Hi, I'd like us to build our own small six-axis robot arm with a two-finger gripper, for loading machines and packing parts. We need about 150 a year. We run them in our own shops and our own fitters repair them, so a worn drive part, a motor or a cable has to be changeable in house with hand tools. People will stand right next to it with no fence and lead it by hand to teach it, and it'll be assessed to ISO 10218-1. If the power drops, arm and gripper must hold what they have, and we need a way to free someone who's pinned. An operator in front should see at a glance that it's in collaborative mode. I don't want anything on the moving arm that a sleeve can catch on, cables included.

The numbers: 5 kg between the fingertips, all day, on parts up to 15 mm across the grip. Reach is 809 mm from the base axis to the wrist centre. Every axis should do at least 250°/s. The base should turn ±150°, and the wrist should tilt ±90° with the gripper on. It has to come back to the same spot within 0.05 mm. Two people lift it into place, so 45 kg at most with the gripper. There's dust and coolant mist, so IP54.

It bolts to our pedestals: 250 mm square on top, four M8 threads on a 160 mm square, and two 8 mm dowels standing 8 mm high at (84, 62) and (-84, -62) mm from the middle. Our cabinet has the 200 V servo drives, the 24 V supply and the safety logic. The arm should unplug from it at the back, with the cables dropping behind the pedestal. Our tools fit an ISO 9409-1-40-4-M6 flange. We also want compressed air and a spare electrical outlet close to the tool.

# The design

**What 5 kg at the fingertips asks of each joint**

Reach is split as 50 mm out to the shoulder, 370 mm of upper arm and a forearm of 386 mm set off by 50: 50 + 370 + √(386² + 50²) = 809 mm. The finger pads lie 252 mm beyond the wrist centre. Stretched level, the load alone asks 5 × 9.81 × 1.008 = 49 N m of axis 2, 31 of axis 3 and 12.4 of axis 5. Axis 4 sees the same 12.4 when the wrist is bent square. The links' own weight is an estimate until they are weighed.

| Axis | At rest, with links, N m | Lasting / peak, N m | Motor, total ratio | Motor rpm at axis speed |
|---|---|---|---|---|
| 1 | none | 63 / 137 | 400 W, 80 | 4800 at 360°/s |
| 2 | 119 | 137 / 250 | 750 W, 81 | 4050 at 300°/s |
| 3 | 51 | 63 / 137 | 400 W, 100 | 5500 at 330°/s |
| 4 | 14 | 16 / 34 | 150 W, 80 | 6667 at 500°/s |
| 5 | 14 | 15 / 29 | 100 W, 80 | 6667 at 500°/s |
| 6 | none if centred | 5.4 / 16 | 50 W, 50 | 6667 at 800°/s |

Motor 2 may turn 5000 rpm, the others 7000. Axis 6 holds 5 kg up to 5.4 / (5 × 9.81) = 110 mm off its axis.

**Main choices**

| Choice | Alternative | Why it loses |
|---|---|---|
| Strain wave reducers | Planetary, 3 arc minutes of play | 0.9 mm at 1.01 m; we need 0.05 |
| Axis 2: solid reducer, 153 N m, in one cheek; cables through the other | The hollow unit of axis 1 | 76 N m against 119 |
| Motor 3 across the upper arm, with a belt | Motor in line with the reducer | Ends at least 76 + 112 = 188 mm from the centre plane; the cover ends at 104 |
| Hollow sand castings | Milled from solid | The turret alone starts as a 30 kg block |
| Same | Die castings | A steel core can't be drawn out of these closed rooms |

So axes 2, 3 and 5 are forks. The reducer enters the left cheek. A hollow trunnion enters the right one and carries a thin second bearing, whose outer ring floats so that it doesn't fight the reducer's bearing. Motor 2 sits in the root of the upper arm and drives its reducer directly. Axes 1 and 4 use hollow reducers with belted motors beside them.

**Cables inside the arm**

The bundle is 18 mm across at the base and passes axis 1 in a sleeve of 30 mm bore. Each of axes 1 to 4 twists its own length between two clips, and the leads take 360° a metre. Axis 1 has 490 mm: 170 / 0.49 = 347° a metre. Axis 5 has no room for a twisting length, so three flat leads wound like a clock spring cross it. They allow 250° each way; the stops allow 128°.

The gripper's lead is the exception. It leaves a socket on the forearm and loops round the wrist outside.

**Pieces**

| Family | Material | Process | What that asks |
|---|---|---|---|
| Base, turret, upper arm, elbow, forearm, wrist body | Aluminium A356 | Sand cast, milled | Mostly 4.5 mm walls, 1.1 to 1.5° draft, about 2 mm stock on milled faces |
| 21 covers, trims, fingers and cable holders | PA12 | Sintered | No moulds for 21 shapes at this volume; covers 2 to 3 mm thick |
| Closing plates, plug plate, stop block | Aluminium 5052-H32 | Laser cut, drilled, tapped | Flat outlines |
| Trunnions, sleeves, driven pulleys, nose ring, gripper adapter | Aluminium 6061-T6 | Turned | Seats on one axis |
| Motor stands | Aluminium 6061-T6 | Sawn, milled | Plain blocks |
| Motor plates | Steel S235 | Laser cut, tapped, zinc plated | Motor threads in 4 and 5 mm |
| Tool flange | 42CrMo4 | Turned, drilled | M6 threads only 7.5 mm deep, used at every tool change |
| Seals between metal faces | NBR | Laser cut | 1 mm, squeezed to 0.8 |
| Seals against nylon | Foam | Laser cut | 3 mm, squeezed to 2; nylon can't press solid rubber |
| Light diffuser | Acrylic | Laser cut, bent hot | One strip |
| Stop strips, finger pads | NBR | Laser cut | Flat, glued on |
| Three circuit boards | FR4 | Etched, assembled | Screwed to standoffs |

On axes 2 and 3 the cheeks' inner faces stay as cast, so the next link is milled 3.5 mm clear of them. On axis 5 both faces are milled, and 1.5 mm is enough.

Motors, reducers, belts, bearings, seals, connectors and the gripper are bought. The gripper opens 20 mm and grips with 140 N, so 5 kg needs a friction of 49 / (2 × 140) = 0.18 at rest. Doubled for motion, as is usual, that is 0.35, which pads wet with coolant may not give. For heavy parts the fingertips must therefore also hold by shape, cut to the part.

**Stops**

Axis 1 has two 12 mm pins at 82 mm radius. The drive's peak loads them with 137 / 0.082 = 1.7 kN; a runaway at full speed bends them, and they must then be replaced. The front stop of axis 2 has a lever of only 50 mm: (250 + 80) / 0.05 = 6.6 kN, the 80 N m being the arm's weight at that angle. A rib inside the upper arm, 38 mm deep, carries this to both hubs. A hit at full speed is harder: the 5 kg alone bring ½ × 5 × (5.24 × 1.008)² = 70 J, or 14 kN on average over the strip's 5 mm. Strip, rib and hubs must be worked out for it before release.

**People beside it**

Every motor has a spring-applied brake, and so has the gripper. A guarded button and a selector on the base ask the cabinet to open one brake at a time, with the drives off. On axes 2 to 5 the arm can then sink under its own weight, so someone must hold it up first. The selector doesn't reach the gripper's brake, so this has a push release of its own, 16 mm across and sunk 3 mm into the gripper's upper side, where a fingertip reaches it but a flat surface can't press it. The part comes loose too, so it must be held first. The forearm has a three-position enabling switch with two channels for hand guiding. A light band in the base's collar covers 102° to each side of the front.

**Assembly and repair**

The arm is built from the base up. At each fork the next link goes in first, then the reducer, and then the motor and the trunnion. The pins that locate a reducer's output are pressed into the driven link on the bench, so their press force doesn't pass through the reducer's bearing. The harness goes in before the side covers and the elbow cap, in three sets that unplug in the base and in the elbow.

Motors 3 and 5 come out under the left covers and unplug under the right ones; motor 4 is behind the elbow cap. Motor 2 leaves through the right cheek of the shoulder, so the trunnion there and the cables that run through it must come out first. Motor 6 leaves at the front with its reducer, once the clock spring's spool is off it. The encoders' battery opens from outside. Motor 1, its belt, two boards and the harness's plugs in the base are reached from below, so the arm must come off its pedestal for them. A gauge pin zeroes axes 1 to 5 afterwards. Each motor takes its brake with it, so the arm must be propped or slung before a motor or belt of axes 2 to 5 is loosened.

**Check against the brief**

- 5 kg at the fingertips, all day: missed for heavy parts wet with coolant, on which the flat pads may not give the friction of 0.35. Fingertips that hold by shape can be worked out only once the parts are named. The rest is open. At rest axis 5 is tightest, by estimate 14 of 15 N m, and the jacket's pull and the shaped fingertips can come on top, so the wrist must be weighed and that pull measured. A full day's cycle, and the grip on smooth parts in motion, are to be tested.
- 15 mm grip: met, 20 mm.
- 809 mm reach: met.
- 250°/s: met by the drives, the slowest axis does 300. At full reach, 1.06 m from axis 1, 250°/s is 4.6 m/s, so beside people the controller must hold the tool to 0.25 m/s, the reduced speed of ISO 10218-1, until the assessment allows more.
- Base ±150°: met, ±170°.
- Wrist ±90° with gripper: met without the jacket, ±110°; with it, to be tested. At 110° the gripper all but touches the forearm and would crush the jacket, so the controller holds axis 5 within ±90°, where the gripper's back stands 80 − 58 = 22 mm clear of the forearm, and also keeps axis 6 within ±90° to spare the gripper's lead.
- 0.05 mm: to be tested.
- 45 kg: met by estimate. The links and gripper add up to about 37 kg, over our own 34.7 kg budget, so the castings must get lighter or the budget be raised; to be weighed.
- IP54: to be tested; many seams rely on foam and silicone. The foam is EPDM, which swells in oil, so for coolant with oil in it nitrile foam must take its place.
- ISO 10218-1: missed until the arm has an emergency stop, as the next point says; the rest is to be assessed.
- Leading by hand: missed for want of that emergency stop; the rest is to be tested. There is an enabling switch but no force sensor, so the drives must feel the hand through their motor current. ISO 10218-1:2011 also asks for an emergency stop near the tool; the arm has none, so one must be added.
- Holding without power: provided, to be tested.
- Freeing a person: provided, to be tested. The arm's brakes need 24 V to open, which a power cut takes away, so the cabinet gets a battery of 24 V and 7 Ah. All brakes together take 2 A; with 1 A allowed for the logic, half an hour asks (2 + 1) × 0.5 = 1.5 Ah. The battery feeds the brake release and its logic alone, so that every brake still closes when the power drops. The gripper's brake is opened by hand, at its sunk release.
- Mode visible from the front: met, 204° of band.
- Nothing to catch on: missed at the wrist, where the gripper's lead loops outside, and on top of the forearm, where the air outlet stands up by 9 mm and the enabling switch by 7. A straight outlet would raise its hose higher still, so this one is angled: it lays the hose flat, turned 25° to pass the enabling switch. A smooth stretch jacket from behind the outlet to the gripper, open at the enabling switch and ending short of the gripper's push release, must hold lead and hose close. Its cut and stretch, and a smooth rise to the bare switch, have to be worked out, and tested over the travel of axes 5 and 6.
- Repair in house: provided, to be tried by a fitter. The shaft seals are slimmer than stock sizes and made to order, so spares must be kept.
- Pedestal: met. The foot is 210 mm wide, its bolt holes lie on the 160 mm square, its dowel holes are 10 mm deep, and the cable glands clear the rear edge by 43 mm.
- Cabinet: met, with two coded plugs at the back.
- Tool flange: met; a tool's screws may enter by 7.5 mm at most.
- Air and spare outlet: met, both on the forearm, at most 257 mm behind the tool flange; 2 − 1 − 0.15 = 0.85 A at 24 V is left for the outlet.
- 150 a year: the processes suit it; not costed.

One more weak spot: reducer 1's bearing carries the whole arm. It allows 580 N m of tilt, against an estimated 135 at rest and 380 at full turning speed. The controller keeps the accelerations of axes 2 and 3 within the remaining 200 N m. In a power cut the brakes stop the arm without it, so their torque must be worked out against the same limit.

The model below still lacks the jacket, the shaped fingertips and an emergency stop on the arm. All three protect people, so the arm can't be released without them, nor before the battery is in the cabinet.

design.py (build123d, millimetres) builds the pieces and their assembly, and ends with product, the parts list, where each made piece names the folder of its shop programs. Its other words: bodies: what moves as one, the first standing still; joins: how the copies of a body hold; joints: a tree, each at 0 in the pose drawn; holds_by: the pair that keeps a setting, or hand, or load; couples: gears, screws, belts and cables; cables: drawn only; order: each copy with the way it comes from, and how far; show: about six seconds of the product at work; stands: false if it is held, hung or bolted down; mounted: what a wall, door or bench holds; carries: the load of its use; yearly: how many are made in a year; spec: the ratings, loads, sizes and flows of such a product; drives: what moves each axis; tools: tool points with their payload; unit: two parts of one bought reducer or screw. Part 1 of 6:

FILE: design.py
"""Six-axis collaborative arm, 5 kg at 809 mm, with a two-finger gripper.

Each link is drawn in a frame of its own: x forward, y to the robot's left, z up, the origin on the axis that carries it.
Drives sit on the left of each fork, cables pass on the right."""

import math
from bisect import bisect
from collections import defaultdict, namedtuple
from functools import cache
from itertools import accumulate

from build123d import *


# ---------------------------------------------------------------- axes
SHOULDER = (50, 365)  # axis 2: out from axis 1, above the foot
UPPER_ARM = 370  # axis 2 to axis 3
ELBOW_OFFSET = 50  # axis 3 to axis 4
FOREARM = 386  # along axis 4 to the wrist centre
FLANGE_OUT = 80  # wrist centre to the tool flange
POSE = (0, 46, 64, -5, -29, 5)  # axes 2, 3 and 5 count forward from a stretched, upright arm
# The ranges are the bare arm's. While this gripper is on, the controller keeps axes 5 and 6 within 90 degrees:
# its housing then stands well clear of the forearm, and its lead has the slack. The joints below list the full ranges
RANGES = ((-170, 170), (-95, 135), (-90, 155), (-200, 200), (-125, 125), (-2700, 2700))
SPEEDS = (360, 300, 330, 500, 500, 800)

X, Y, Z = Vector(1, 0, 0), Vector(0, 1, 0), Vector(0, 0, 1)
BASE = Location()
TURRET = BASE * Rotation(0, 0, POSE[0])
ARM = TURRET * Location((SHOULDER[0], 0, SHOULDER[1]), (0, POSE[1], 0))
ELBOW = ARM * Location((0, 0, UPPER_ARM), (0, POSE[2] - 90, 0))
FORE = ELBOW * Location((0, 0, ELBOW_OFFSET), (POSE[3], 0, 0))
WRIST = FORE * Location((FOREARM, 0, 0), (0, POSE[4], 0))
TOOL = WRIST * Location((FLANGE_OUT, 0, 0), (POSE[5], 0, 0))

# ---------------------------------------------------------------- shop practice
WALL = 4.5  # of the castings
DRAFT = 1.5  # degrees
STOCK = 2  # left on their faces and bores for the mill
SHELL = 2.5  # wall of the nylon covers
SEAM, CAST_SEAM = 0.4, 1.1  # between a cover and what it lies beside: a made face, or one that stays as cast
GASKET_SHEET, GASKET, GASKET_WIDE = 1, 0.8, 5  # under the metal plates: as cut, as squeezed, across
FOAM_SHEET, FOAM = 3, 2  # the same for the nylon covers, which are too soft to squeeze solid rubber
LEAD_IN = 0.5  # chamfer at the mouth of a seat
PLAY, PRESS = 0.03, 0.02  # taken off a pilot, added to a journal
MILL_PLAY = 0.05  # more in the seats of axis 2, which are too large for the boring head
PITCH = {2: 0.4, 3: 0.5, 4: 0.7, 5: 0.8, 6: 1.0, 8: 1.25, 10: 0.75, 12: 1.0, 16: 1.0, 20: 1.0}
CLEAR = {2: 2.4, 3: 3.4, 4: 4.5, 5: 5.5, 6: 6.6, 8: 9}
COARSE = {3: 3.6, 4: 4.8}  # ISO 273 coarse, for the long sintered covers of the upper arm
HEAD = {2: 3.8, 3: 5.5, 4: 7, 5: 8.5, 6: 10, 8: 13}  # ISO 4762
COUNTERBORE = {3: 6, 4: 8, 5: 10, 6: 11}
KEY = {2: 1.5, 3: 2.5, 4: 3, 5: 4, 6: 5, 8: 6}
SUNK_HEAD = 2.24  # ISO 10642, times the thread
RUN_ON = {"tapped": 2, "tapped flat": 1.6}  # pitches that the tap drill runs on past a blind thread
TAPPING_D, TAPPING_PILOT = 2.9, 2.3  # screws for plastics

# ---------------------------------------------------------------- drawing aids
Holes = namedtuple("Holes", "spots way d depth kind sink", defaults=("through", None))  # kind: through, blind, pointed, tapped, tapped flat, tapped through, reamed; sink: (d, depth), depth 0 for a cone
Bore = namedtuple("Bore", "at way steps")  # steps: (d, depth from the mouth, True for a seat that fits)
Flat = namedtuple("Flat", "plane circles above")  # a milled face: what stands above the plane inside the outline goes
Fixing = namedtuple("Fixing", "pcd count thread start", defaults=(0,))


def facing(at, way):
    """The plane at a point whose normal is the given way."""
    way = Vector(way).normalized()
    across = Y if abs(way.X) > 0.99 else X
    return Plane(origin=at, x_dir=across - way * across.dot(way), z_dir=way)


def side(y):
    """The side view at y: a sketch's x and y are the link's x and z."""
    return Plane.XZ.offset(-y)


def outward(y, circles, hand):
    """A side outline on the plane at y whose normal points to the left (1) or right (-1)."""
    if hand < 0:
        return side(y), circles
    return Plane((0, y, 0), x_dir=X, z_dir=Y), [(x, -z, r) for x, z, r in reversed(circles)]


def beside(spots, y):
    return [Vector(x, y, z) for x, z in spots]


def level(spots, z):
    return [Vector(x, y, z) for x, y in spots]


def both(spots):
    """Each spot and its mirror image."""
    return [(a, b * s) for a, b in spots for s in (1, -1)]


def polar(r, degrees):
    return r * math.cos(math.radians(degrees)), r * math.sin(math.radians(degrees))


def on(plane, spots):
    return [plane.from_local_coords(tuple(spot)) for spot in spots]


def ring(plane, fixing):
    """The spots of a bolt circle."""
    return on(plane, [polar(fixing.pcd / 2, fixing.start + 360 * k / fixing.count) for k in range(fixing.count)])


def moved(spots, by):
    return [spot + by for spot in spots]


def rod(at, way, d, length):
    return Solid.make_cylinder(d / 2, length, facing(at, way))


def block(xs, ys, zs):
    (x0, x1), (y0, y1), (z0, z1) = sorted(xs), sorted(ys), sorted(zs)
    return Solid.make_box(x1 - x0, y1 - y0, z1 - z0, Plane((x0, y0, z0)))


def tube(at, way, d, bore, length):
    return turned([(bore / 2, 0), (d / 2, 0), (d / 2, length), (bore / 2, length)], at, way)


def turned(section, at=(0, 0, 0), way=Z):
    """A body of revolution from its half section (r, along)."""
    half = Face(Wire.make_polygon([(r, 0, z) for r, z in section]))
    return Solid.revolve(half, 360, Axis.Z).moved(facing(at, way).location)


def cutters(feature, above=0.0):
    """The room that a milled face, a stepped bore or a row of holes takes out."""
    if isinstance(feature, Flat):
        return [drawn(*feature)]
    if isinstance(feature, Bore):
        section, top = [(0, above)], 0
        for d, depth, fits in feature.steps:
            edge = LEAD_IN * fits
            section += [(d / 2 + edge, -top or above), (d / 2 + edge, -top), (d / 2, -top - edge), (d / 2, -depth)]
            top = depth
        return [turned(list(dict.fromkeys(section + [(0, -top)])), feature.at, feature.way)]
    r, section = feature.d / 2, [(0, above)]
    if feature.sink:
        wide, deep = feature.sink[0] / 2, feature.sink[1]
        section += [(wide, above), (wide, -deep), (r, -deep or r - wide)]
    else:
        section += [(r, above)]
    section += [(r, -feature.depth)]
    if feature.kind in RUN_ON:
        core, floor = r - PITCH[feature.d] / 2, feature.depth + RUN_ON[feature.kind] * PITCH[feature.d]
        section += [(core, -feature.depth), (core, -floor), (0, -floor - core * math.tan(math.radians(20)) * (feature.kind == "tapped"))]
    else:
        section += [(0, -feature.depth - r * math.tan(math.radians(31)) * (feature.kind == "pointed"))]
    return [turned(list(dict.fromkeys(section)), spot, feature.way) for spot in feature.spots]


def cut(*features, above=0.0):
    """Takes holes, bores and solids out of the part that is being built."""
    for feature in features:
        add(cutters(feature, above) if isinstance(feature, (Holes, Bore, Flat)) else feature, mode=Mode.SUBTRACT)


def keep(solid):
    add(solid, mode=Mode.INTERSECT)


def outline(circles, inset=0.0):
    """The face inside a band laid anticlockwise round circles (x, y, r); a negative radius is a hollow."""
    if len(circles) == 1:
        return Face(Wire.make_circle(circles[0][2] - inset, Plane(circles[0][:2])))
    round_ = [(Vector(x, y), r - inset) for x, y, r in circles]
    pairs = list(zip(round_, round_[1:] + round_[:1]))
    turns = [math.atan2((b - a).Y, (b - a).X) - math.acos((ra - rb) / (b - a).length) for (a, ra), (b, rb) in pairs]
    outs, edges = [Vector(math.cos(t), math.sin(t)) for t in turns], []
    for ((a, ra), (b, rb)), out, then in zip(pairs, outs, outs[1:] + outs[:1]):
        edges += [Edge.make_line(a + out * ra, b + out * rb), Edge.make_tangent_arc(b + out * rb, Vector(-out.Y, out.X), b + then * rb)]
    return Face(Wire(edges))


def rounded(xs, ys, r):
    """The corner circles of a rectangle."""
    (x0, x1), (y0, y1) = sorted(xs), sorted(ys)
    return [(x1 - r, y0 + r, r), (x1 - r, y1 - r, r), (x0 + r, y1 - r, r), (x0 + r, y0 + r, r)]


def wider(circles, by):
    return [(x, y, r + by) for x, y, r in circles]


def drawn(plane, circles, length, inset=0.0):
    return Solid.extrude(plane * outline(circles, inset), plane.z_dir * length)


def prism(circles, y0, y1, inset=0.0):
    return drawn(side(y0), circles, y0 - y1, inset)


def slab(circles, half, inset=0.0, edge=0.0):
    """A side outline drawn out to both sides of the parting, with draft and rounded edges."""
    with BuildPart() as part:
        extrude(side(0) * outline(circles, inset), amount=half, taper=DRAFT)
        if edge:
            fillet(part.faces().sort_by(Axis.Y)[0].edges(), edge)
        mirror(about=Plane.XZ)
    return part.part


def pillow(rim, crown, levels, hand, wall=0.0, tilt=(0, 0)):
    """A cover's body: its outline shrinks from rim to crown through levels (y, share). With a wall: the room inside.
    tilt (x, degrees): the crown sinks toward the front from there."""
    sections, (low, _), (high, _) = [], levels[0], levels[-1]
    for y, share in levels:
        rise = (y - low) / (high - low)
        circles = [[a + (b - a) * share for a, b in zip(p, q)] for p, q in zip(rim, crown)]
        height = y - wall * rise**2 - (wall > 0) * (rise == 0)
        wire = (side(hand * height) * outline(circles, wall * (1 - share / 2))).outer_wire()
        sections.append(wire.rotate(Axis((tilt[0], hand * height, 0), (0, 0, 1)), -hand * tilt[1] * rise))
    return Solid.make_loft(sections)


def section(x, y0, y1, z0, z1, above, below, mid, slope):
    """The outline across X at x: y0 to y1 wide at height mid, z0 to z1 high; 2 is an ellipse, 6 nearly square."""
    y, half, edges = (y0 + y1) / 2, (y1 - y0) / 2, []
    for high, power in ((z1 - mid, above), (z0 - mid, below)):
        lean, turns = min(slope * abs(high), 0.6 * half), [k * math.pi / 400 for k in range(401)]
        rise = [math.sin(t) ** (2 / power) if 0 < k < 400 else 0 for k, t in enumerate(turns)]
        fine = [Vector(x, y + (half - lean * r) * math.copysign(abs(math.cos(t)) ** (2 / power), math.cos(t)), mid + high * r) for t, r in zip(turns, rise)]
        run = [0, *accumulate((b - a).length for a, b in zip(fine, fine[1:]))]
        spots = [(bisect(run, s := run[-1] * k / 12) - 1, s) for k in range(1, 12)]
        points = [fine[0], *(fine[i] + (fine[i + 1] - fine[i]) * ((s - run[i]) / (run[i + 1] - run[i])) for i, s in spots), fine[-1]]
        ways = [Vector(0, -lean, way * high).normalized() * (run[-1] / 12) for way in (1, -1)]
        edges.append(Edge.make_spline(points, ways, parameters=list(range(13)), scale=False))
    return Wire(edges)


def flow(rows, at, count, draft=0.0):
    """A smooth solid through rows of section(), eased to even steps so that it doesn't bulge between them."""
    steps = [math.hypot(b[0] - a[0], max(abs(v - u) for u, v in zip(a[1:5], b[1:5]))) for a, b in zip(rows, rows[1:])]
    rates = [[(v - u) / h for u, v in zip(a, b)] for a, b, h in zip(rows, rows[1:], steps)]
    slopes = [rates[0], *([2 * p * q / (p + q) if p * q > 0 else 0 for p, q in zip(a, b)] for a, b in zip(rates, rates[1:])), rates[-1]]
    sections = []
    for i in range(count):
        s, k = i * sum(steps) / (count - 1), 0
        while k < len(steps) - 1 and s > steps[k]:
            s, k = s - steps[k], k + 1
        t, h = s / steps[k], steps[k]
        row = [(1 + 2 * t) * (1 - t) ** 2 * a + t * (1 - t) ** 2 * h * p + t * t * (3 - 2 * t) * b + t * t * (t - 1) * h * q for a, b, p, q in zip(rows[k], rows[k + 1], slopes[k], slopes[k + 1])]
        sections.append(at * section(*row, math.tan(math.radians(draft))))
    return Solid.make_loft(sections)


# ================================================================ bought parts
# ---------------------------------------------------------------- fasteners
# Threads in metal get locking compound, which also seals those that go through a wall
# Screws that bear on nylon are tightened to 0.2 N m (M4) or 0.1 N m (M3), which keeps it under 15 MPa
STANDARDS = {"Cap": "ISO4762 M", "Button": "ISO7380 M", "Sunk": "ISO10642 M", "Tapping": "TAPPING ", "Set": "ISO4026 M"}
WASHER = (9, 4.3, 0.8)
STANDOFF_AF, STANDOFF_STUD, POST_L, LONG_POST_L = 7, 5, 40, 60
SPACER = (8, 4.3, 4)
CLINCH_D, CLINCH_L = 4.2, 8
CLIP_BAND, CLIP_WIDE, CLIP_EAR = 1.4, 10, 7  # nylon P-clip; its screw stands CLIP_EAR clear of the bundle
BUMPER_D, BUMPER_H, BUMPER_WEB = 16, 7, 3.5
# A diamond pin is stepped: its shoulder stops it one way, and the floor of a blind hole the other, so that it can't work out
Pin = namedtuple("Pin", "shank head length")
DOWEL_IN, DOWEL_OUT = 6, 4  # a pin is pressed in this deep, and stands out this far at least
DIAMOND_LAND, DIAMOND_WIDE, DIAMOND_PLAY = 0.25, 0.75, 0.05  # a diamond pin's head: its lands and its width, in diameters; its play over the lands


@cache
def make_screw(kind, d, length):
    r = d / 2
    head = {
        "Cap": lambda: [(r, 0), (HEAD[d] / 2, 0), (HEAD[d] / 2, 0.9 * d), (HEAD[d] / 2 - 0.1 * d, d)],
        "Button": lambda: [(r, 0), (0.95 * d, 0), (0.95 * d, 0.1 * d), (0.75 * d, 0.36 * d), (0.42 * d, 0.55 * d)],
        "Sunk": lambda: [(r, r - SUNK_HEAD * r), (SUNK_HEAD * r, 0)],
        "Tapping": lambda: [(r, 0), (2.75, 0), (2.75, 1.4), (1.8, 2.4)],
        "Set": lambda: [(r, 0)],
    }[kind]()
    tip = [(0.3, -length), (r, 2.3 - length)] if kind == "Tapping" else [(0.38 * d, -length), (r, 0.12 * d - length)]
    top = head[-1][1]
    with BuildPart() as screw:
        add(turned([(0, -length), *tip, *head, (0, top)]))
        with BuildSketch(Plane.XY.offset(top)):
            RegularPolygon(KEY[d] / 2 if kind == "Cap" else 0.25 * d if kind == "Set" else 0.31 * d, 6, major_radius=False)
        extrude(amount=-0.55 * d if kind == "Cap" else -0.35 * d, mode=Mode.SUBTRACT)
    return screw.part


@cache
def make_washer():
    with BuildPart() as washer:
        add(tube((0, 0, 0), Z, *WASHER))
    return washer.part


@cache
def make_dowel(d, length):
    edge = d / 10
    with BuildPart() as pin:
        add(turned([(0, 0), (d / 2 - edge, 0), (d / 2, edge), (d / 2, length - edge), (d / 2 - edge, length), (0, length)]))
    return pin.part


def pin_shank(length):
    return min(DOWEL_IN, length - DOWEL_OUT)


def head_holes(spots, way, pin):
    """Blind holes for what stands out: of a round dowel, where there are two spots, and of the diamond pin."""
    sizes = [pin.shank] * (len(spots) - 1) + [pin.head]
    return [Holes([spot], way, d, pin.length - pin_shank(pin.length) + LEAD_IN, "reamed") for spot, d in zip(spots, sizes)]


@cache
def make_diamond_pin(shank, head, length):
    """A round shank, and a head that bears on two lands only: it holds along y, and gives way to each side along x."""
    step, tight, r, edge = pin_shank(length), (shank + PRESS) / 2, (head - DIAMOND_PLAY) / 2, min(shank, head) / 10
    wide, tip = DIAMOND_WIDE * head / 2, r * DIAMOND_WIDE / (DIAMOND_WIDE - DIAMOND_LAND)
    with BuildPart() as pin:
        add(turned([(0, 0), (tight - edge, 0), (tight, edge), (tight, step), (r, step), (r, length - edge), (r - edge, length), (0, length)]))
        with BuildSketch(Plane.XY.offset(step)):
            Circle(head)
            Polygon((wide, 0), (0, tip), (-wide, 0), (0, -tip), mode=Mode.SUBTRACT)
        extrude(amount=length, mode=Mode.SUBTRACT)
    return pin.part


@cache
def make_spacer():
    with BuildPart() as spacer:
        add(tube((0, 0, 0), Z, *SPACER))
    return spacer.part


@cache
def make_lock_nut():
    with BuildPart() as nut:
        with BuildSketch():
            RegularPolygon(3.5, 6, major_radius=False)
        extrude(amount=3.2)
        add(turned([(0, 3.2), (3.3, 3.2), (3.3, 4.5), (2.8, 5), (0, 5)]))
        cut(rod((0, 0, 0), Z, 4, 5))
    return nut.part


def standoff_thread(length):
    return Holes([Z * length], Z, 4, 8)


@cache
def make_standoff(length):
    with BuildPart() as post:
        with BuildSketch():
            RegularPolygon(STANDOFF_AF / 2, 6, major_radius=False, rotation=30)
        extrude(amount=length)
        add(rod((0, 0, 0), -Z, 4, STANDOFF_STUD))
        cut(standoff_thread(length))
    return post.part


@cache
def make_clinch_standoff():
    with BuildPart() as post:
        add(tube((0, 0, 0), Z, CLINCH_D, 3, CLINCH_L))
    return post.part


@cache
def make_clip(d):
    """The screw stands on the origin; the bundle runs along y, on the side of +x."""
    middle = Vector(d / 2 + CLIP_EAR, -CLIP_WIDE / 2, d / 2 + CLIP_BAND)
    with BuildPart() as clip:
        add(rod(middle, Y, d + 2 * CLIP_BAND, CLIP_WIDE))
        add(block((-CLIP_WIDE / 2, middle.X - 1), (-CLIP_WIDE / 2, CLIP_WIDE / 2), (0, 2 * CLIP_BAND)))
        cut(rod(middle, Y, d, CLIP_WIDE), rod((0, 0, 0), Z, CLEAR[4], 2 * CLIP_BAND))
    return clip.part


@cache
def make_bumper():
    r, well = BUMPER_D / 2, COUNTERBORE[4] / 2
    with BuildPart() as bumper:
        add(turned([(CLEAR[4] / 2, 0), (r, 0), (r, BUMPER_H - 1), (r - 1, BUMPER_H), (well, BUMPER_H), (well, BUMPER_WEB), (CLEAR[4] / 2, BUMPER_WEB)]))
    return bumper.part


# ---------------------------------------------------------------- bearings and seals
Ring = namedtuple("Ring", "bore d width")
BEARINGS = {2: Ring(100, 116, 8), 3: Ring(60, 78, 10), 5: Ring(40, 52, 7)}
SEALS = {1: Ring(115, 127, 5), 2: Ring(110, 122, 7), 3: Ring(86, 98, 7), 4: Ring(64, 76, 5), 6: Ring(50, 58, 4)}  # slimmer than the stock sizes: a seal maker supplies them to order


@cache
def make_bearing_ring(axis, outer):
    bore, d, width = BEARINGS[axis]
    r, seat, edge = (bore + d) / 4 + 0.05 * outer, (d if outer else bore) / 2, -0.3 if outer else 0.3
    track = [(r, width), (r, 0.7 * width), (r + 1, 0.6 * width), (r + 1, 0.4 * width), (r, 0.3 * width), (r, 0)]
    with BuildPart() as race:
        add(turned([*track, (seat + edge, 0), (seat, 0.3), (seat, width - 0.3), (seat + edge, width)]))
    return race.part


@cache
def make_seal(axis):
    bore, d, w = SEALS[axis]
    r, h = bore / 2, (d - bore) / 2
    lip = [(0.9, 0), (1, 0.1), (1, 0.9), (0.9, 1), (0.72, 1), (0.72, 0.3), (0.35, 0.3), (0.42, 0.9), (0.2, 0.95), (0, 0.75), (0, 0.65), (0.15, 0.3), (0.18, 0)]
    with BuildPart() as seal:
        add(turned([(r + a * h, b * w) for a, b in lip]))
    return seal.part


# ---------------------------------------------------------------- servo motors
# Each has two sockets, for power and brake and for the encoder. Their push-pull plugs are keyed, and slim enough to be threaded through the sleeves one by one.
Plug = namedtuple("Plug", "name rating d length")
MOTOR_PLUG, WRIST_PLUG = Plug("Motor plug", "250 V 10 A", 12, 14), Plug("Wrist motor plug", "250 V 5 A", 9, 12)
ENCODER_PLUG = Plug("Encoder plug", "30 V 1 A, screened", 8, 12)
SIGNAL_PLUG, HARNESS_PLUG = Plug("Signal plug", "30 V 2 A, 8 contacts", 8, 12), Plug("Harness plug", "250 V 10 A, 30 contacts", 26, 18)
PLUG_IN, PLUG_LATCH, SOCKETS_APART = 6, 0.3, 13
RACK_T, RACK_PLAY, RACK_MOUTH, RACK_TAIL = 4, 0.2, 2, 10  # where the harness comes apart, sockets snap into a wall: its thickness, the play, and their lengths to each side

# The flange lies on z = 0, the shaft points up. ends: where stator, brake and encoder end; socket: the sockets' depth on the side of +x, 0 at the rear.
Motor = namedtuple("Motor", "label rating square corner ends cap pilot fixing ear shaft keyed socket plug grams")
MOTOR_750 = Motor("750 W motor", "750 W, flat, 2.39 N m, 4.4 A, 5000 rpm at most", 86, 112, (46, 70, 98), 44, (70, 3), Fixing(100, 4, 5, 45), 8, (16, 35), True, 78, MOTOR_PLUG, (1450, 550, 550, 120))
MOTOR_400 = Motor("400 W motor", "400 W, 1.27 N m, 2.8 A, 7000 rpm at most", 60, 80, (66, 96, 112), 46, (50, 3), Fixing(70, 4, 5, 45), 7, (14, 24), False, 82, MOTOR_PLUG, (900, 330, 380, 90))
MOTOR_400_REAR = MOTOR_400._replace(label="400 W elbow motor", rating=MOTOR_400.rating + ", sockets at the rear", socket=0)
MOTOR_100 = Motor("100 W motor", "100 W, 0.32 N m, 0.9 A, 7000 rpm at most", 40, 54, (56, 84, 98), 34, (30, 2.5), Fixing(46, 4, 4, 45), 6, (8, 21), False, 70, WRIST_PLUG, (350, 100, 190, 50))
MOTOR_150 = MOTOR_100._replace(label="150 W motor", rating="150 W, 0.48 N m, 1.5 A, 7000 rpm at most", ends=(68, 96, 110), socket=82, grams=(430, 125, 190, 50))
MOTOR_50 = Motor("50 W motor", "50 W, 0.16 N m, 0.6 A, 7000 rpm at most", 38, 52, (32, 58, 74), 32, (30, 2.5), Fixing(45, 4, 3, 45), 5, (8, 20), True, 48, WRIST_PLUG, (210, 60, 150, 40))
SPOOL_THREAD = Holes([Vector(MOTOR_50.square / 2, 0, -41)], X, 3, 7)  # in the side of motor 6, on axis 5
FRAME_EARTH = Holes([Vector(MOTOR_50.square / 2, -9, -37)], X, 4, 6.5)  # beside it
BRAKE_750 = 72  # across: this brake has a round case
SHAFT_FLAT, SHAFT_GAP = 0.5, 0.1


def motor_sockets(motor):
    out = motor.cap if motor.socket > motor.ends[1] else motor.square
    at, way = (Vector(out / 2, 0, -motor.socket), X) if motor.socket else (Vector(0, 0, -motor.ends[2]), -Z)
    return {plug: facing(at + Y * s * SOCKETS_APART / 2, way) for plug, s in ((motor.plug, -1), (ENCODER_PLUG, 1))}


def socket_part(motor):
    return "brake" if 0 < motor.socket < motor.ends[1] else "encoder"


def plugged(motor):
    return [at.location * make_motor_plug(plug) for plug, at in motor_sockets(motor).items()]


def motor_case(motor, top, bottom):
    """A length of the square case, with the grooves that let a key reach the flange screws."""
    with BuildPart() as case:
        with BuildSketch(Plane.XY.offset(-top)):
            Rectangle(motor.square, motor.square)
            Circle(motor.corner / 2, mode=Mode.INTERSECT)
        extrude(amount=top - bottom)
        groove = HEAD[motor.fixing.thread] + 1.5
        for spot in ring(Plane.XY.offset(-motor.ear), motor.fixing):
            cut(Solid.extrude(Plane(spot, x_dir=(spot.X, spot.Y, 0), z_dir=Z) * outline([(0, 0, groove / 2), (groove, 0, groove)]), -Z * bottom))
    return case.part


def shaft_key(motor, play=0.0):
    d, length = motor.shaft
    wide = round(d / 3)
    return block((0, d / 2 + 0.4 * wide + play), (-wide / 2, wide / 2), (length * 0.4 - play * 100, length - 1 + play * 100))


@cache
def make_stator(motor):
    with BuildPart() as stator:
        add(motor_case(motor, 0, motor.ends[0]))
        add(rod((0, 0, 0), Z, motor.pilot[0] - PLAY, motor.pilot[1]))
        cut(Holes(ring(Plane.XY, motor.fixing), Z, CLEAR[motor.fixing.thread], motor.ear))
        cut(rod((0, 0, -motor.ear - 3), -Z, motor.square / 2 + 1, motor.ends[0]), rod((0, 0, motor.pilot[1]), -Z, motor.shaft[0] + SHAFT_GAP, motor.ends[0]))
    return stator.part


@cache
def make_rotor(motor):
    d, length = motor.shaft
    with BuildPart() as rotor:
        add(turned([(0, 1 - motor.ends[1]), (d / 2, 1 - motor.ends[1]), (d / 2, length - LEAD_IN), (d / 2 - LEAD_IN, length), (0, length)]))
        add(rod((0, 0, -motor.ear - 3.2), -Z, motor.square / 2, motor.ends[0] - motor.ear - 3.4))  # magnets
        if motor.keyed:
            add(shaft_key(motor))
        else:  # two flats for the pulley's set screws
            along = (motor.pilot[1] + 1, length)
            cut(block((d / 2 - SHAFT_FLAT, d), (-d, d), along), block((-d, d), (d / 2 - SHAFT_FLAT, d), along))
    return rotor.part


@cache
def make_brake(motor):
    with BuildPart() as brake:
        add(span(BRAKE_750, -motor.ends[1], -motor.ends[0]) if motor == MOTOR_750 else motor_case(motor, *motor.ends[:2]))
        cut(rod((0, 0, 0), -Z, motor.shaft[0] + SHAFT_GAP, motor.ends[1]))
        if socket_part(motor) == "brake":
            cut(plugged(motor))
        if motor == MOTOR_50:
            cut(SPOOL_THREAD, FRAME_EARTH)
    return brake.part


@cache
def make_encoder(motor):
    with BuildPart() as encoder:
        add(rod((0, 0, -motor.ends[1]), -Z, motor.cap, motor.ends[2] - motor.ends[1]))
        fillet(encoder.edges().sort_by(Axis.Z)[0], 2)
        if motor.socket > motor.ends[1]:  # terminal box
            add(block((0, motor.cap / 2), (-SOCKETS_APART - 1, SOCKETS_APART + 1), (-motor.ends[1], motor.ends[1] - 2 * motor.socket)))
        if socket_part(motor) == "encoder":
            cut(plugged(motor))
    return encoder.part


@cache
def make_motor_plug(plug):
    r, nose = plug.d / 2, plug.d / 2 - 1.2
    latch = [(nose - PLUG_LATCH, -PLUG_IN), (nose + PLUG_LATCH, 1.5 - PLUG_IN), (nose + PLUG_LATCH, 2 - PLUG_IN), (nose, 2 - PLUG_IN)]
    with BuildPart() as part:
        add(turned([(0, -PLUG_IN), *latch, (nose, 0), (r, 0), (r, plug.length - 4), (r - 1.5, plug.length), (0, plug.length)]))
        cut(block((nose - 1.2, r), (-0.75, 0.75), (-PLUG_IN, 0)))  # keyway
    return part.part


PLUG_AT = Location((0, 0, -RACK_T - RACK_MOUTH), (180, 0, 0))


def socket_name(plug):
    return plug.name.replace("plug", "socket")


@cache
def make_rack_socket(plug):
    """Its collar lies on z = 0, and its lead leaves upward."""
    r, mouth = plug.d / 2, PLUG_AT.position.Z
    barb, collar = [(r, mouth), (r + 0.5, -RACK_T - 0.4), (r + 0.5, -RACK_T), (r, -RACK_T)], [(r, 0), (r + 1, 0), (r + 1, 1.5), (r, 1.5)]
    with BuildPart() as socket:
        add(turned([(0, mouth), *barb, *collar, (r, RACK_TAIL - 3), (r - 1, RACK_TAIL), (0, RACK_TAIL)]))
        cut(PLUG_AT * make_motor_plug(plug))
    return socket.part


# ---------------------------------------------------------------- strain wave reducers
# The flange seats on z = 0 and the output looks up. body, flange, output, shaft: (d, from, to); end: the input's pilot.
# The bearing of unit 1 carries the arm alone, and allows 580 N m of tilt. Arm and load ask 380 at most when they turn at full speed;
# what is left is for the accelerations of axes 2 and 3, which the controller keeps to that
Reducer = namedtuple("Reducer", "name ratio body flange fixing output out_fixing shaft bore end in_fixing motor grams")
REDUCERS = {
    1: Reducer("hollow-shaft size 32, 50 to 1, 76 N m, bore 36", 50, (115, -32.5, 24), (147, 0, 11), Fixing(132, 12, 5, 15), (97, 2.3, 25), Fixing(72, 12, 5), (44, -39.5, 26), 36, 54, Fixing(45, 6, 4), None, (3060, 900, 400)),
    2: Reducer("short unit 32, high torque, 80 to 1, 153 N m, keyed input", 81, (110, -20, 25), (130, -10, 0), Fixing(121, 12, 4, 15), (94, 8, 30), Fixing(84, 12, 5), (34, -12, 29), 0, 0, None, MOTOR_750, (1850, 900, 220)),
    3: Reducer("short unit 25, 80 to 1, 63 N m, shaft input", 80, (86, -10, 28), (106, -8, 0), Fixing(97, 12, 4, 15), (74, 12, 33), Fixing(57, 12, 4), (24, -17, 20), 0, 28, Fixing(18, 4, 3), None, (950, 450, 120)),
    4: Reducer("hollow-shaft size 17, 50 to 1, 16 N m, bore 19", 50, (64, -28.5, 19), (84, 0, 7), Fixing(74, 12, 3), (54, 2.3, 20), Fixing(40, 12, 3), (24, -35.5, 21), 19, 32, Fixing(25.5, 6, 3), None, (680, 200, 120)),
    5: Reducer("flat unit 17, 80 to 1, 15 N m, shaft input", 80, (62, -11, 10), (76, -6, 0), Fixing(69, 8, 3, 22.5), (46, 2, 15), Fixing(34, 8, 3), (16, -16, 6), 0, 22, Fixing(14, 4, 3), None, (310, 120, 35)),
    6: Reducer("flat unit 14, 50 to 1, 5.4 N m, keyed input", 50, (54, -16, 11), (72, 0, 6), Fixing(66, 4, 3, 45), (40, 5.5, 13), Fixing(34, 8, 3, -22.5), (16, -13, 5), 0, 0, None, MOTOR_50, (310, 65, 25)),
}
FLATTED = [(21.9, -17.6, 8), (21.9, 17.6, 8), (0, 0, 36), (-21.9, 17.6, 8), (-21.9, -17.6, 8), (0, 0, 36)]  # the flange of reducer 6 has two flats
UNIT_GAP, THREAD_DEPTH = 0.45, 1.5  # round the moving parts; in diameters
# A diamond pin between two screws clocks each housing and each output. The hollow units' outputs stand too low for a pilot, and have a round dowel opposite it.
SEAT_PINS = {axis: Pin(4, 3, 12) if axis <= 3 else Pin(3, 2, 10) if axis <= 5 else Pin(3, 2, 16) for axis in REDUCERS}
OUTPUT_PINS = {axis: Pin(4, 5, 12) if axis <= 3 else Pin(3, 4, 10) if axis <= 5 else Pin(2, 3, 8) for axis in REDUCERS}
HOUSING_DOWEL_PCD = {axis: unit.fixing.pcd for axis, unit in REDUCERS.items()} | {6: 63}  # the last stands in the middle of the wrist's narrow seat


def dowel_spots(plane, fixing, count=1):
    return ring(plane, Fixing(fixing.pcd, count, 0, fixing.start + 180 / fixing.count))


def housing_dowel(axis, plane=Plane.XY):
    return dowel_spots(plane, REDUCERS[axis].fixing._replace(pcd=HOUSING_DOWEL_PCD[axis]))


def output_dowels(axis, plane=Plane.XY):
    return dowel_spots(plane, REDUCERS[axis].out_fixing, 2 if REDUCERS[axis].bore else 1)


def output_threads(unit):
    return Holes(ring(Plane.XY, unit.out_fixing), Z, unit.out_fixing.thread, THREAD_DEPTH * (unit.out_fixing.thread + 1))


def input_threads(unit):
    return Holes(ring(Plane.XY.offset(unit.shaft[1]), unit.in_fixing), -Z, unit.in_fixing.thread, THREAD_DEPTH * (unit.in_fixing.thread + 1))


def motor_threads(unit):
    return Holes(ring(Plane.XY.offset(unit.body[1]), unit.motor.fixing), -Z, unit.motor.fixing.thread, 6)


def span(d, low, high):
    return rod((0, 0, low), Z, d, high - low)


@cache
def make_reducer_housing(axis):
    unit = REDUCERS[axis]
    with BuildPart() as housing:
        add(span(unit.body[0] - PLAY, *unit.body[1:]))
        chamfer(housing.edges().filter_by(GeomType.CIRCLE), 0.5)
        add(drawn(Plane.XY, FLATTED, unit.flange[2]) if axis == 6 else span(*unit.flange))
        cut(Holes(ring(Plane.XY.offset(unit.flange[2]), unit.fixing), Z, CLEAR[unit.fixing.thread], unit.flange[2] - unit.flange[1]))
        cut(Holes(housing_dowel(axis, Plane.XY.offset(unit.flange[2])), Z, SEAT_PINS[axis].head, unit.flange[2] - unit.flange[1]))
        cut(span(unit.output[0] + 2 * UNIT_GAP, unit.output[1] - 0.3, unit.output[2]), span(unit.shaft[0] + 2 * UNIT_GAP, unit.shaft[1] - 0.3, unit.output[2]))
        if axis == 6:  # the motor is screwed to its back
            cut(span(unit.motor.pilot[0], unit.body[1], unit.shaft[1]), motor_threads(unit))
    return housing.part


@cache
def make_reducer_output(axis):
    """Its face lies on z = 0."""
    unit = REDUCERS[axis]
    d, low, face = unit.output
    with BuildPart() as output:
        add(span(d - PLAY, low - face, 0))
        chamfer(output.edges().filter_by(GeomType.CIRCLE), 0.3)
        cut(output_threads(unit), *head_holes(output_dowels(axis), Z, OUTPUT_PINS[axis]))
        if unit.shaft[2] > low:
            cut(span(unit.shaft[0] + 2 * UNIT_GAP, low - face, unit.shaft[2] - face + 1))
    return output.part


@cache
def make_reducer_input(axis):
    unit = REDUCERS[axis]
    with BuildPart() as shaft:
        add(span(*unit.shaft))
        if unit.motor:  # the wave generator's hub takes the motor's keyed shaft
            cut(span(unit.motor.shaft[0], *unit.shaft[1:]), shaft_key(unit.motor, 0.4))
        else:
            add(span(unit.end - PLAY, unit.shaft[1], unit.body[1] - 0.4))
            cut(input_threads(unit))
        if unit.bore:
            cut(span(unit.bore, *unit.shaft[1:]))
    return shaft.part


# ---------------------------------------------------------------- HTD 3M belts and motor pulleys
Belt = namedtuple("Belt", "driven driver teeth width")
BELTS = {1: Belt(64, 40, 95, 9), 3: Belt(50, 40, 153, 9), 4: Belt(48, 30, 82, 6), 5: Belt(32, 32, 153, 6)}
BELT_PITCH, BELT_BACK, BELT_LAND = 3, 0.8, 0.38
BELT_TOOTH = [(-1, 0), (-0.75, 0.8), (0, 1.15), (0.75, 0.8), (1, 0)]
GROOVE_DEEP, GROOVE_ROOT, GROOVE_TIP, GROOVE_MOUTH = 1.25, 0.9, 0.25, 2.4  # the H3M groove of ISO 13050: depth, radii, and width where the tips run out
PULLEY_LIFT, PULLEY_HUB, PULLEY_CHEEK, PULLEY_SPARE = 3.5, 7.5, 1.2, 1  # above the motor's flange; hub; flanges; face beyond the belt's width
SET_SCREW = (4, 5)


def pitch_r(teeth):
    return teeth * BELT_PITCH / (2 * math.pi)


def belt_rise(belt):
    """From the motor's flange to the middle of the belt."""
    return PULLEY_LIFT + PULLEY_HUB + PULLEY_CHEEK + (belt.width + PULLEY_SPARE) / 2


def belt_span(belt):
    """Between the pulleys' axes."""
    r1, r2 = pitch_r(belt.driven), pitch_r(belt.driver)
    free = belt.teeth * BELT_PITCH - math.pi * (r1 + r2)
    return (free + math.sqrt(free**2 - 8 * (r1 - r2) ** 2)) / 4


def tooth_form(teeth):
    """Flared grooves with a round root, between teeth with rounded tips."""
    r = pitch_r(teeth) - BELT_LAND
    half = math.degrees(GROOVE_MOUTH / 2 / r)
    groove = [(r - GROOVE_TIP, -half, GROOVE_TIP), (r - GROOVE_DEEP + GROOVE_ROOT, 0, -GROOVE_ROOT), (r - GROOVE_TIP, half, GROOVE_TIP)]
    return outline([(*polar(out, 360 * k / teeth + turn), size) for k in range(teeth) for out, turn, size in groove])


def toothed(teeth, low, high):
    return Solid.extrude(Plane.XY.offset(low) * tooth_form(teeth), Z * (high - low))


@cache
def make_belt(axis):
    """The driven pulley turns about the origin, the motor's further along x."""
    belt = BELTS[axis]
    r1, r2, apart = pitch_r(belt.driven), pitch_r(belt.driver), belt_span(belt)
    loop = outline([(0, 0, r1), (apart, 0, r2)]).outer_wire()
    start, inside = loop.param_at_point((-r1, 0, 0)), []
    for k in range(belt.teeth):
        for along, deep in BELT_TOOTH:
            t = (start + (k + along / BELT_PITCH) / belt.teeth) % 1
            inside.append(loop @ t + Z.cross(loop % t) * (BELT_LAND + deep))
    with BuildPart() as band:
        back = outline([(0, 0, r1 + BELT_BACK), (apart, 0, r2 + BELT_BACK)]).outer_wire()
        extrude(Face(back, [Wire.make_polygon(inside)]), amount=belt.width / 2, both=True)
    return band.part


def set_screw_threads(motor):
    z, hub = PULLEY_LIFT + PULLEY_HUB / 2, motor.shaft[0] / 2 + 6
    return [Holes([way * hub + Z * z], way, SET_SCREW[0], 6.4) for way in (X, Y)]


@cache
def make_motor_pulley(axis, motor):
    """Drawn about the middle of the motor's flange."""
    belt = BELTS[axis]
    low = PULLEY_LIFT + PULLEY_HUB + PULLEY_CHEEK
    high = low + belt.width + PULLEY_SPARE
    with BuildPart() as pulley:
        add(toothed(belt.driver, low, high))
        add(span(motor.shaft[0] + 12, PULLEY_LIFT, low))
        for z in (low - PULLEY_CHEEK, high):
            add(span(round(2 * pitch_r(belt.driver) + 3.5), z, z + PULLEY_CHEEK))
        cut(span(motor.shaft[0], 0, high + PULLEY_CHEEK), *set_screw_threads(motor))
    return pulley.part


# ---------------------------------------------------------------- switches, sockets and unions
BUTTON_BARREL, BUTTON_HEAD, BUTTON_CAP, BUTTON_DEEP, BUTTON_TRAVEL = 16, 18, 12, 22, 2
BUTTON_GUARD = (24, 10)  # the collar round the brake release: across, high
ENABLE_TRAVEL = 5  # the enabling switch is off at rest, on at 3 mm, and off again when it is pressed right down
UNION_THREAD, UNION_OUT, UNION_DEEP, AIR_D = 12, 9, 16, 4
OUTLET_BARREL, OUTLET_TURN = (8, 14), 25  # the angled outlet on the forearm: its barrel, across and long, and its turn, which leads the hose past the enabling switch
SOCKET_THREAD, SOCKET_D, SOCKET_OUT, SOCKET_DEEP, SOCKET_MOUTH = 12, 16, 10, 9, 7
NUT_T = 3


def button_barrel(head):
    return turned([(0, -BUTTON_DEEP), (BUTTON_BARREL / 2, -BUTTON_DEEP), (BUTTON_BARREL / 2, 0), *head, (0, 2)])


def make_button_body():
    r, high = BUTTON_GUARD[0] / 2, BUTTON_GUARD[1]
    with BuildPart() as body:
        add(button_barrel([(r, 0), (r, high - 0.8), (r - 0.8, high), (r - 2, high), (r - 2, 2)]))
        cut(span(BUTTON_CAP + 0.2, -6 - BUTTON_TRAVEL, 2))
    return body.part


def make_enabling_switch():
    with BuildPart() as body:
        add(button_barrel([(BUTTON_HEAD / 2, 0), (BUTTON_HEAD / 2, 1.2), (BUTTON_HEAD / 2 - 0.8, 2)]))
        cut(span(BUTTON_CAP + 0.2, -6 - ENABLE_TRAVEL, 2))
    return body.part


def make_button_cap(travel):
    with BuildPart() as cap:
        add(span(BUTTON_CAP, -6, 2 + travel))
        fillet(cap.edges().sort_by(Axis.Z)[-1], 1)
    return cap.part


# The axis selector's shoulder seats behind the panel, on z = 0. Its stop ring leaves seven steps: off, and the six axes.
SELECTOR_D, SELECTOR_DEEP, SELECTOR_BUSH, SELECTOR_SHAFT, SELECTOR_FLAT = 26, 20.5, (10, 8), (6, 20), 1.5
SELECTOR_PEG, SELECTOR_STEP, SELECTOR_TURN = (10.5, 2.8, 1.8), 30, 180  # the peg: from the axis, across, high
KNOB_D, KNOB_H, KNOB_BORE = 15, 16, 13


def make_selector_body():
    out, d, high = SELECTOR_PEG
    with BuildPart() as body:
        add([span(SELECTOR_D, -SELECTOR_DEEP, 0), span(SELECTOR_BUSH[0], 0, SELECTOR_BUSH[1]), rod(-Y * out, Z, d, high)])
        cut(span(SELECTOR_SHAFT[0] + 0.1, -4, SELECTOR_BUSH[1]))
    return body.part


@cache
def make_selector_shaft():
    d, end = SELECTOR_SHAFT
    with BuildPart() as shaft:
        add(span(d, -4, end))
        cut(block((-d, -SELECTOR_FLAT), (-d, d), (end / 2, end)))
    return shaft.part


def make_selector_knob():
    top = SELECTOR_SHAFT[1] + KNOB_H - KNOB_BORE
    with BuildPart() as knob:
        add(span(KNOB_D, top - KNOB_H + 0.5, top))
        cut([rod(spot, -Z, 1.8, KNOB_H - 3) for spot in ring(Plane.XY.offset(top), Fixing(KNOB_D + 0.5, 18, 0, 10))])  # flutes
        cut(make_selector_shaft(), span(SELECTOR_BUSH[0] + 2, 0, top / 2 - 1.5), block((-KNOB_D / 2, -1.5), (-0.6, 0.6), (top - 0.4, top)))
    return knob.part


@cache
def make_panel_nut(thread):
    with BuildPart() as nut:
        with BuildSketch():
            RegularPolygon(thread / 2 + 1.5, 6, major_radius=False)
            Circle(thread / 2, mode=Mode.SUBTRACT)
        extrude(amount=NUT_T)
    return nut.part


@cache
def make_air_union():
    with BuildPart() as union:
        with BuildSketch():
            RegularPolygon(7, 6, major_radius=False)
        extrude(amount=NUT_T)
        add([span(UNION_THREAD, -UNION_DEEP, 0), span(10, 0, UNION_OUT)])
        cut(span(AIR_D, -UNION_DEEP, UNION_OUT))
    return union.part


@cache
def make_air_outlet():
    """The hose leaves along x, low over the panel."""
    d, length = OUTLET_BARREL
    middle = UNION_OUT - d / 2 - 0.2
    with BuildPart() as outlet:
        with BuildSketch():
            RegularPolygon(7, 6, major_radius=False)
        extrude(amount=NUT_T)
        add([span(UNION_THREAD, -UNION_DEEP, 0), span(10, 0, UNION_OUT), rod(Z * middle, X, d, length)])
        cut(span(AIR_D, -UNION_DEEP, middle + 0.7), rod(Z * middle, X, AIR_D - 1, length), rod(Vector(8, 0, middle), X, AIR_D, length))
    return outlet.part


@cache
def make_tool_socket():
    with BuildPart() as socket:
        add([span(SOCKET_THREAD, -SOCKET_DEEP, 0), span(SOCKET_D, 0, SOCKET_OUT)])
        cut(span(SOCKET_THREAD, SOCKET_OUT - SOCKET_MOUTH, SOCKET_OUT))
    return socket.part


SPIGOT = [(0, 1 - SOCKET_MOUTH), (SOCKET_THREAD / 2, 1 - SOCKET_MOUTH), (SOCKET_THREAD / 2, 0)]
TOOL_PLUG_L, TOOL_PLUG_R, TOOL_PLUG_RING = 50, 9.5, (21, 25, 11)  # the ring: from, to, radius


@cache
def make_tool_plug():
    r = TOOL_PLUG_R
    with BuildPart() as plug:
        add(turned([*SPIGOT, (r + 1, 0), (r + 1, 17), (r, 19), (r, 32), (7, 35), (7, 38), (8, 39), (8, 46), (5, TOOL_PLUG_L), (0, TOOL_PLUG_L)]))
        cut(make_plug_ring())
    return plug.part


@cache
def make_plug_ring():
    low, high, r = TOOL_PLUG_RING
    with BuildPart() as part:
        add(tube((0, 0, low), Z, 2 * r, 2 * TOOL_PLUG_R - 2, high - low))
    return part.part


@cache
def make_socket_cap():
    with BuildPart() as cap:
        add(turned([*SPIGOT, (SOCKET_D / 2, 0), (SOCKET_D / 2, 5), (SOCKET_D / 2 - 1, 6), (0, 6)]))
    return cap.part


# The flange lies on z = 0, the hood looks along +z, its gland toward -y.
SUPPLY_FLANGE, SUPPLY_CUTOUT, SUPPLY_SCREWS = (36, 70, 4), (24, 44), both([(13, 30.5), (-13, 30.5)])
SUPPLY_NECK, SUPPLY_HOOD, SUPPLY_TAIL = 18, (36, 54, 66), 12  # the hood: wide, high, out
GLAND_OUT, GLAND_D, GLAND_L = 49, 26, 60  # with its boot
# Socket and plug each carry one coding pin, on opposite sides: with the plugs swapped, pin meets pin.
CODING_STUD, CODING_COLLAR, CODING_NOSE = 5, (5, 2), (2.3, 7)  # the collar is tightened on the floor of a recess, and lies flush
CODING_SEATS = Holes(level([(-7, 17), (7, 17)], SUPPLY_NECK + SUPPLY_TAIL), Z, 3, 8, sink=(CODING_COLLAR[0] + SEAM, CODING_COLLAR[1]))


def coding_threads(way):
    """Those of the socket open toward +z, those of the hood toward -z."""
    return Holes(moved(CODING_SEATS.spots, -way * CODING_COLLAR[1]), way, CODING_SEATS.d, CODING_SEATS.depth - CODING_COLLAR[1])


def centred(wide, high, r):
    return rounded((-wide / 2, wide / 2), (-high / 2, high / 2), r)


def supply_insert(inset=0.0):
    return drawn(Plane.XY.offset(SUPPLY_NECK), centred(*SUPPLY_CUTOUT, 3), SUPPLY_TAIL, inset)


@cache
def make_supply_socket():
    wide, high, thick = SUPPLY_FLANGE
    with BuildPart() as socket:
        add(drawn(Plane.XY.offset(GASKET), centred(wide, high, 4), thick - GASKET))
        add(drawn(Plane.XY.offset(GASKET), centred(*SUPPLY_HOOD[:2], 6), SUPPLY_NECK - GASKET, 1))
        add(supply_insert())
        add(drawn(Plane.XY.offset(GASKET), centred(*SUPPLY_CUTOUT, 3), -SUPPLY_TAIL - GASKET, 0.5))  # the contact insert
        cut(Holes(level(SUPPLY_SCREWS, thick), Z, CLEAR[3], thick), CODING_SEATS)
    return socket.part


@cache
def make_supply_gasket():
    with BuildPart() as seal:
        add(drawn(Plane.XY.offset(GASKET - GASKET_SHEET), centred(*SUPPLY_FLANGE[:2], 4), GASKET_SHEET))
        cut(drawn(Plane.XY.offset(GASKET), centred(*SUPPLY_CUTOUT, 3), -GASKET_SHEET, 0.5), Holes(level(SUPPLY_SCREWS, GASKET), Z, CLEAR[3], GASKET_SHEET))
    return seal.part


@cache
def make_supply_hood():
    wide, high, out = SUPPLY_HOOD
    with BuildPart() as hood:
        add(drawn(Plane.XY.offset(SUPPLY_NECK), centred(wide, high, 6), out - SUPPLY_NECK))
        fillet(hood.faces().sort_by(Axis.Z)[-1].edges(), 5)
        cut([block((s * (wide / 2 - 0.6), s * wide), (y, y + 2), (36, 56)) for s in (1, -1) for y in range(-19, 20, 6)])  # grip
        cut(supply_insert(PRESS), CODING_SEATS._replace(way=-Z))
    return hood.part


@cache
def make_coding_pin():
    across, high = CODING_COLLAR
    with BuildPart() as pin:
        add([span(CODING_SEATS.d, -CODING_STUD, 0), span(across, 0, high), span(CODING_NOSE[0], high, high + CODING_NOSE[1])])
        cut([block((s * across / 3, s * across), (-0.4, 0.4), (high / 2, high)) for s in (1, -1)])  # slots for the driver
    return pin.part


@cache
def make_supply_lever():
    wide, high, _ = SUPPLY_HOOD
    with BuildPart() as lever:
        add(drawn(Plane.XY.offset(SUPPLY_NECK - 6), centred(wide + 2, high, 7), 5.5))
        cut(drawn(Plane.XY, centred(wide, high, 6), SUPPLY_NECK, 1))
        for s in (1, -1):
            add(drawn(Plane.YZ.offset(s * wide / 2), rounded((6 - high / 2, high / 2 - 6), (SUPPLY_NECK - 3, SUPPLY_NECK + 6), 3), s * 2.5))
    return lever.part


@cache
def make_supply_gland():
    r = GLAND_D / 2
    with BuildPart() as gland:
        add(turned([(0, 0), (r + 1, 0), (r + 1, 6), (r, 7), (r, 16), (r - 3, 21), (r - 5, GLAND_L), (0, GLAND_L)], (0, -SUPPLY_HOOD[1] / 2, GLAND_OUT), -Y))
    return gland.part


LEAD = 3  # the small leads
LEAD_GLAND, LEAD_GLAND_IN, LEAD_GLAND_OUT = 8, 6, 14  # thread, and lengths to each side of the wall


def make_lead_gland():
    with BuildPart() as gland:
        with BuildSketch():
            RegularPolygon(5.5, 6, major_radius=False)
        extrude(amount=NUT_T)
        add(turned([(0, -LEAD_GLAND_IN), (LEAD_GLAND / 2, -LEAD_GLAND_IN), (LEAD_GLAND / 2, 0), (5.3, 0), (5.3, LEAD_GLAND_OUT - 2), (3.5, LEAD_GLAND_OUT), (0, LEAD_GLAND_OUT)]))
        cut(span(LEAD + 0.1, -LEAD_GLAND_IN, LEAD_GLAND_OUT))
    return gland.part


LUG_T, LUG_L = 0.8, 16

@cache
def make_ring_terminal():
    with BuildPart() as lug:
        extrude(outline([(0, 0, 4), (LUG_L - 2, 0, 2)]), amount=LUG_T, dir=Z)
        add(rod((8, 0, 2), X, 4, LUG_L - 8))
        cut(span(CLEAR[4], 0, LUG_T))
    return lug.part


# The encoders' cell lies in a holder that opens outward. The holder's flange seats on z = 0.
CELL_D, CELL_L = 14.5, 50.5  # size AA of IEC 60086, at its largest
HOLDER_THREAD, HOLDER_FLANGE, HOLDER_DEEP, HOLDER_NECK, HOLDER_OUT = 20, 24, 35, 8, 18
CELL_LOW, HOLDER_CAP_T, CONTACT = 2 * NUT_T - HOLDER_DEEP, 2.5, (7, 1.5)  # a contact: across, high
HOLDER_CAP_THREAD = Holes([Z * HOLDER_OUT], Z, HOLDER_THREAD, HOLDER_OUT - HOLDER_NECK)


def make_cell():
    with BuildPart() as cell:
        add(span(CELL_D, CELL_LOW, CELL_LOW + CELL_L))
        fillet(cell.edges().filter_by(GeomType.CIRCLE), 1)
    return cell.part


def make_cell_holder():
    with BuildPart() as holder:
        add([span(HOLDER_THREAD, -HOLDER_DEEP, HOLDER_OUT), span(HOLDER_FLANGE, 0, HOLDER_NECK)])
        cut(span(CELL_D + 0.5, CELL_LOW - CONTACT[1], HOLDER_OUT))
    return holder.part


@cache
def make_holder_contact():
    with BuildPart() as disc:
        add(span(CONTACT[0], 0, CONTACT[1]))
    return disc.part


def make_holder_cap():
    with BuildPart() as cap:
        add(span(HOLDER_FLANGE, HOLDER_NECK, CELL_LOW + CELL_L + CONTACT[1] + HOLDER_CAP_T))
        fillet(cap.edges().sort_by(Axis.Z)[-1], 1.5)
        cut(span(HOLDER_THREAD, HOLDER_NECK, CELL_LOW + CELL_L + SEAM), span(CONTACT[0], HOLDER_NECK, CELL_LOW + CELL_L + CONTACT[1]))
    return cap.part


# ================================================================ what the joints share
# seat: the reducer's place on the link that carries it, x toward the motor; out: its output face on the link that it drives.
PLINTH, CHEEK_2, CHEEK_3, BULKHEAD, CHEEK_5, WRIST_FACE = 178, 78, 76, 66, 44, 57  # the faces on which the reducers seat
BELT_3_LEAN = 20
SEATS = {
    1: Plane((0, 0, PLINTH), x_dir=-X, z_dir=Z),
    2: Plane((SHOULDER[0], CHEEK_2, SHOULDER[1]), x_dir=X, z_dir=-Y),
    3: Plane((0, CHEEK_3, UPPER_ARM), x_dir=(-Z).rotate(Axis.Y, BELT_3_LEAN), z_dir=-Y),
    4: Plane((BULKHEAD, 0, ELBOW_OFFSET), x_dir=-Z, z_dir=X),
    5: Plane((FOREARM, CHEEK_5, 0), x_dir=-X, z_dir=-Y),
    6: Plane((WRIST_FACE, 0, 0), x_dir=-Y, z_dir=X),
}
OUTS = {
    axis: facing(at, SEATS[axis].z_dir).offset(REDUCERS[axis].output[2])
    for axis, at in {1: Z * PLINTH, 2: Y * CHEEK_2, 3: Y * CHEEK_3, 4: X * BULKHEAD, 5: Y * CHEEK_5, 6: X * (WRIST_FACE - FLANGE_OUT)}.items()
}
WEBS = {1: 12, 2: 11, 3: 8, 4: 6, 5: 8, 6: 10}  # what the output screws pass through

# Belted motors hang on slotted steel plates, which slide along x: a spring balance in the plate's eye pulls the belt to its tension.
# The eye of plate 4 faces the ball's wall: a rod through it, with its tip in a hole of the casting, is pulled outside the rear window instead.
Plate = namedtuple("Plate", "name size corner thick slots")
PLATE_400, PLATE_100 = Plate("400 W motor plate", (62, 90), 20, 5, both([(12, 38), (-12, 38)])), Plate("100 W motor plate", (44, 66), 6, 4, both([(8, 26), (-8, 26)]))
PLATES = {1: PLATE_400, 3: PLATE_400, 4: PLATE_100, 5: PLATE_100}
PLATE_TRAVEL, PLATE_EYE = 5, (3, 10, 4)  # the eye: beyond the plate's edge, across, hole


def motor_face(axis, height, slide, way):
    """Where a belted motor's flange lies: height is measured along the reducer's axis from its seat."""
    return Plane(SEATS[axis].from_local_coords((belt_span(BELTS[axis]), 0, height)), x_dir=slide, z_dir=way)


MOTORS = {1: MOTOR_400, 2: MOTOR_750, 3: MOTOR_400_REAR, 4: MOTOR_150, 5: MOTOR_100, 6: MOTOR_50}
MOTOR_DROP = {1: 59, 4: 52}  # from the seat of a hollow reducer down to its motor's flange
MOTOR_FACES = {
    1: motor_face(1, -MOTOR_DROP[1], -X, Z),
    2: Plane(OUTS[2].offset(WEBS[2]).origin, x_dir=X, z_dir=Y),
    3: motor_face(3, 0, -Z, Y),
    4: motor_face(4, -MOTOR_DROP[4], -Z, X),
    5: motor_face(5, 0, -X, Y),
    6: SEATS[6].offset(REDUCERS[6].body[1]),
}
SOCKET_TURN = {1: 180, 2: 180, 3: 0, 4: 180, 5: 0, 6: 0}
CASE_AT = {axis: face.location * Rotation(0, 0, SOCKET_TURN[axis]) for axis, face in MOTOR_FACES.items()}
ROTOR_AT = {axis: Plane(face.origin, x_dir=SEATS[axis].x_dir, z_dir=face.z_dir).location for axis, face in MOTOR_FACES.items()}
BELT_Z = {axis: SEATS[axis].to_local_coords(MOTOR_FACES[axis].offset(belt_rise(belt)).origin).Z for axis, belt in BELTS.items()}
PLUGS = {axis: {plug: Plane(CASE_AT[axis] * at.location) for plug, at in motor_sockets(motor).items()} for axis, motor in MOTORS.items()}


def seat_bore(axis, depth):
    """The bore that centres a reducer, seen from the side of its flange."""
    unit, seat = REDUCERS[axis], SEATS[axis]
    return Bore(seat.origin, seat.z_dir if unit.flange[2] > 0 else -seat.z_dir, [(unit.body[0] + MILL_PLAY * (axis == 2), depth, True)])


def seat_threads(axis, depth, kind="tapped through"):
    return Holes(ring(SEATS[axis], REDUCERS[axis].fixing), seat_bore(axis, 0).way, REDUCERS[axis].fixing.thread, depth, kind)


def seat_dowel(axis):
    return Holes(housing_dowel(axis, SEATS[axis]), seat_bore(axis, 0).way, SEAT_PINS[axis].shank, DOWEL_IN + LEAD_IN, "reamed")


def output_pocket(axis, deep):
    """Seal seat, clearance for the reducer's body, and the pilot for its output where two pins don't centre it."""
    unit, out = REDUCERS[axis], OUTS[axis]
    pilot = 0 if unit.bore else min(unit.output[2] - unit.body[2] - 0.3, 3)
    steps = [(SEALS[axis].d, SEALS[axis].width, True), (unit.body[0] + 2, deep - pilot, False)] if axis in SEALS else []
    return Bore(out.offset(-deep).origin, -out.z_dir, steps + [(unit.output[0], deep, True)] * (pilot > 0))


def output_dowel_holes(axis):
    return Holes(output_dowels(axis, OUTS[axis]), -OUTS[axis].z_dir, OUTPUT_PINS[axis].shank, WEBS[axis], "reamed through")


# To zero an axis, a tapered gauge pin takes the place of a closing screw in one link, and centres in a small hole of the next.
GAUGE_THREAD, GAUGE_MARK = 4, (3, 2.5)


def gauge(at, way, wall, gap, zero=Location()):
    """The seat for the pin, and the hole in line with it; zero: where the next link then stands."""
    mouth, floor = (Plane(zero).to_local_coords(at - way * (wall + gap + k)) for k in (0, 1))
    return Holes([at], way, GAUGE_THREAD, wall, "tapped through"), Holes([mouth], mouth - floor, *GAUGE_MARK, "blind")


def output_holes(axis, sunk=False):
    thread = REDUCERS[axis].out_fixing.thread
    return Holes(ring(OUTS[axis].offset(WEBS[axis]), REDUCERS[axis].out_fixing), OUTS[axis].z_dir, CLEAR[thread], WEBS[axis], sink=(COUNTERBORE[thread], thread + 0.2) if sunk else None)


def plate_threads(axis, depth, kind, behind):
    """behind: the plate bears on its shaft side, and is screwed from the motor's."""
    face, plate = MOTOR_FACES[axis], PLATES[axis]
    return Holes(on(face.offset(plate.thick * behind), plate.slots), -face.z_dir if behind else face.z_dir, 4, depth, kind)


WINDOW_ROOM, WINDOW_CORNER = (3, 1.5), 5.5  # round a motor that passes through a cheek: along its slots, and across


def motor_window(axis):
    """Its outline in the link's side view. It is cored smaller, and milled with the plate's threads."""
    face, (long, wide) = MOTOR_FACES[axis], (MOTORS[axis].square / 2 + room for room in WINDOW_ROOM)
    a, b = on(face, [(-long, -wide), (long, wide)])
    return rounded((a.X, b.X), (a.Z, b.Z), WINDOW_CORNER)


def motor_plate_threads(axis):
    thick, fixing = PLATES[axis].thick, MOTORS[axis].fixing
    return Holes(ring(Plane.XY.offset(thick), fixing), Z, fixing.thread, thick, "tapped through")
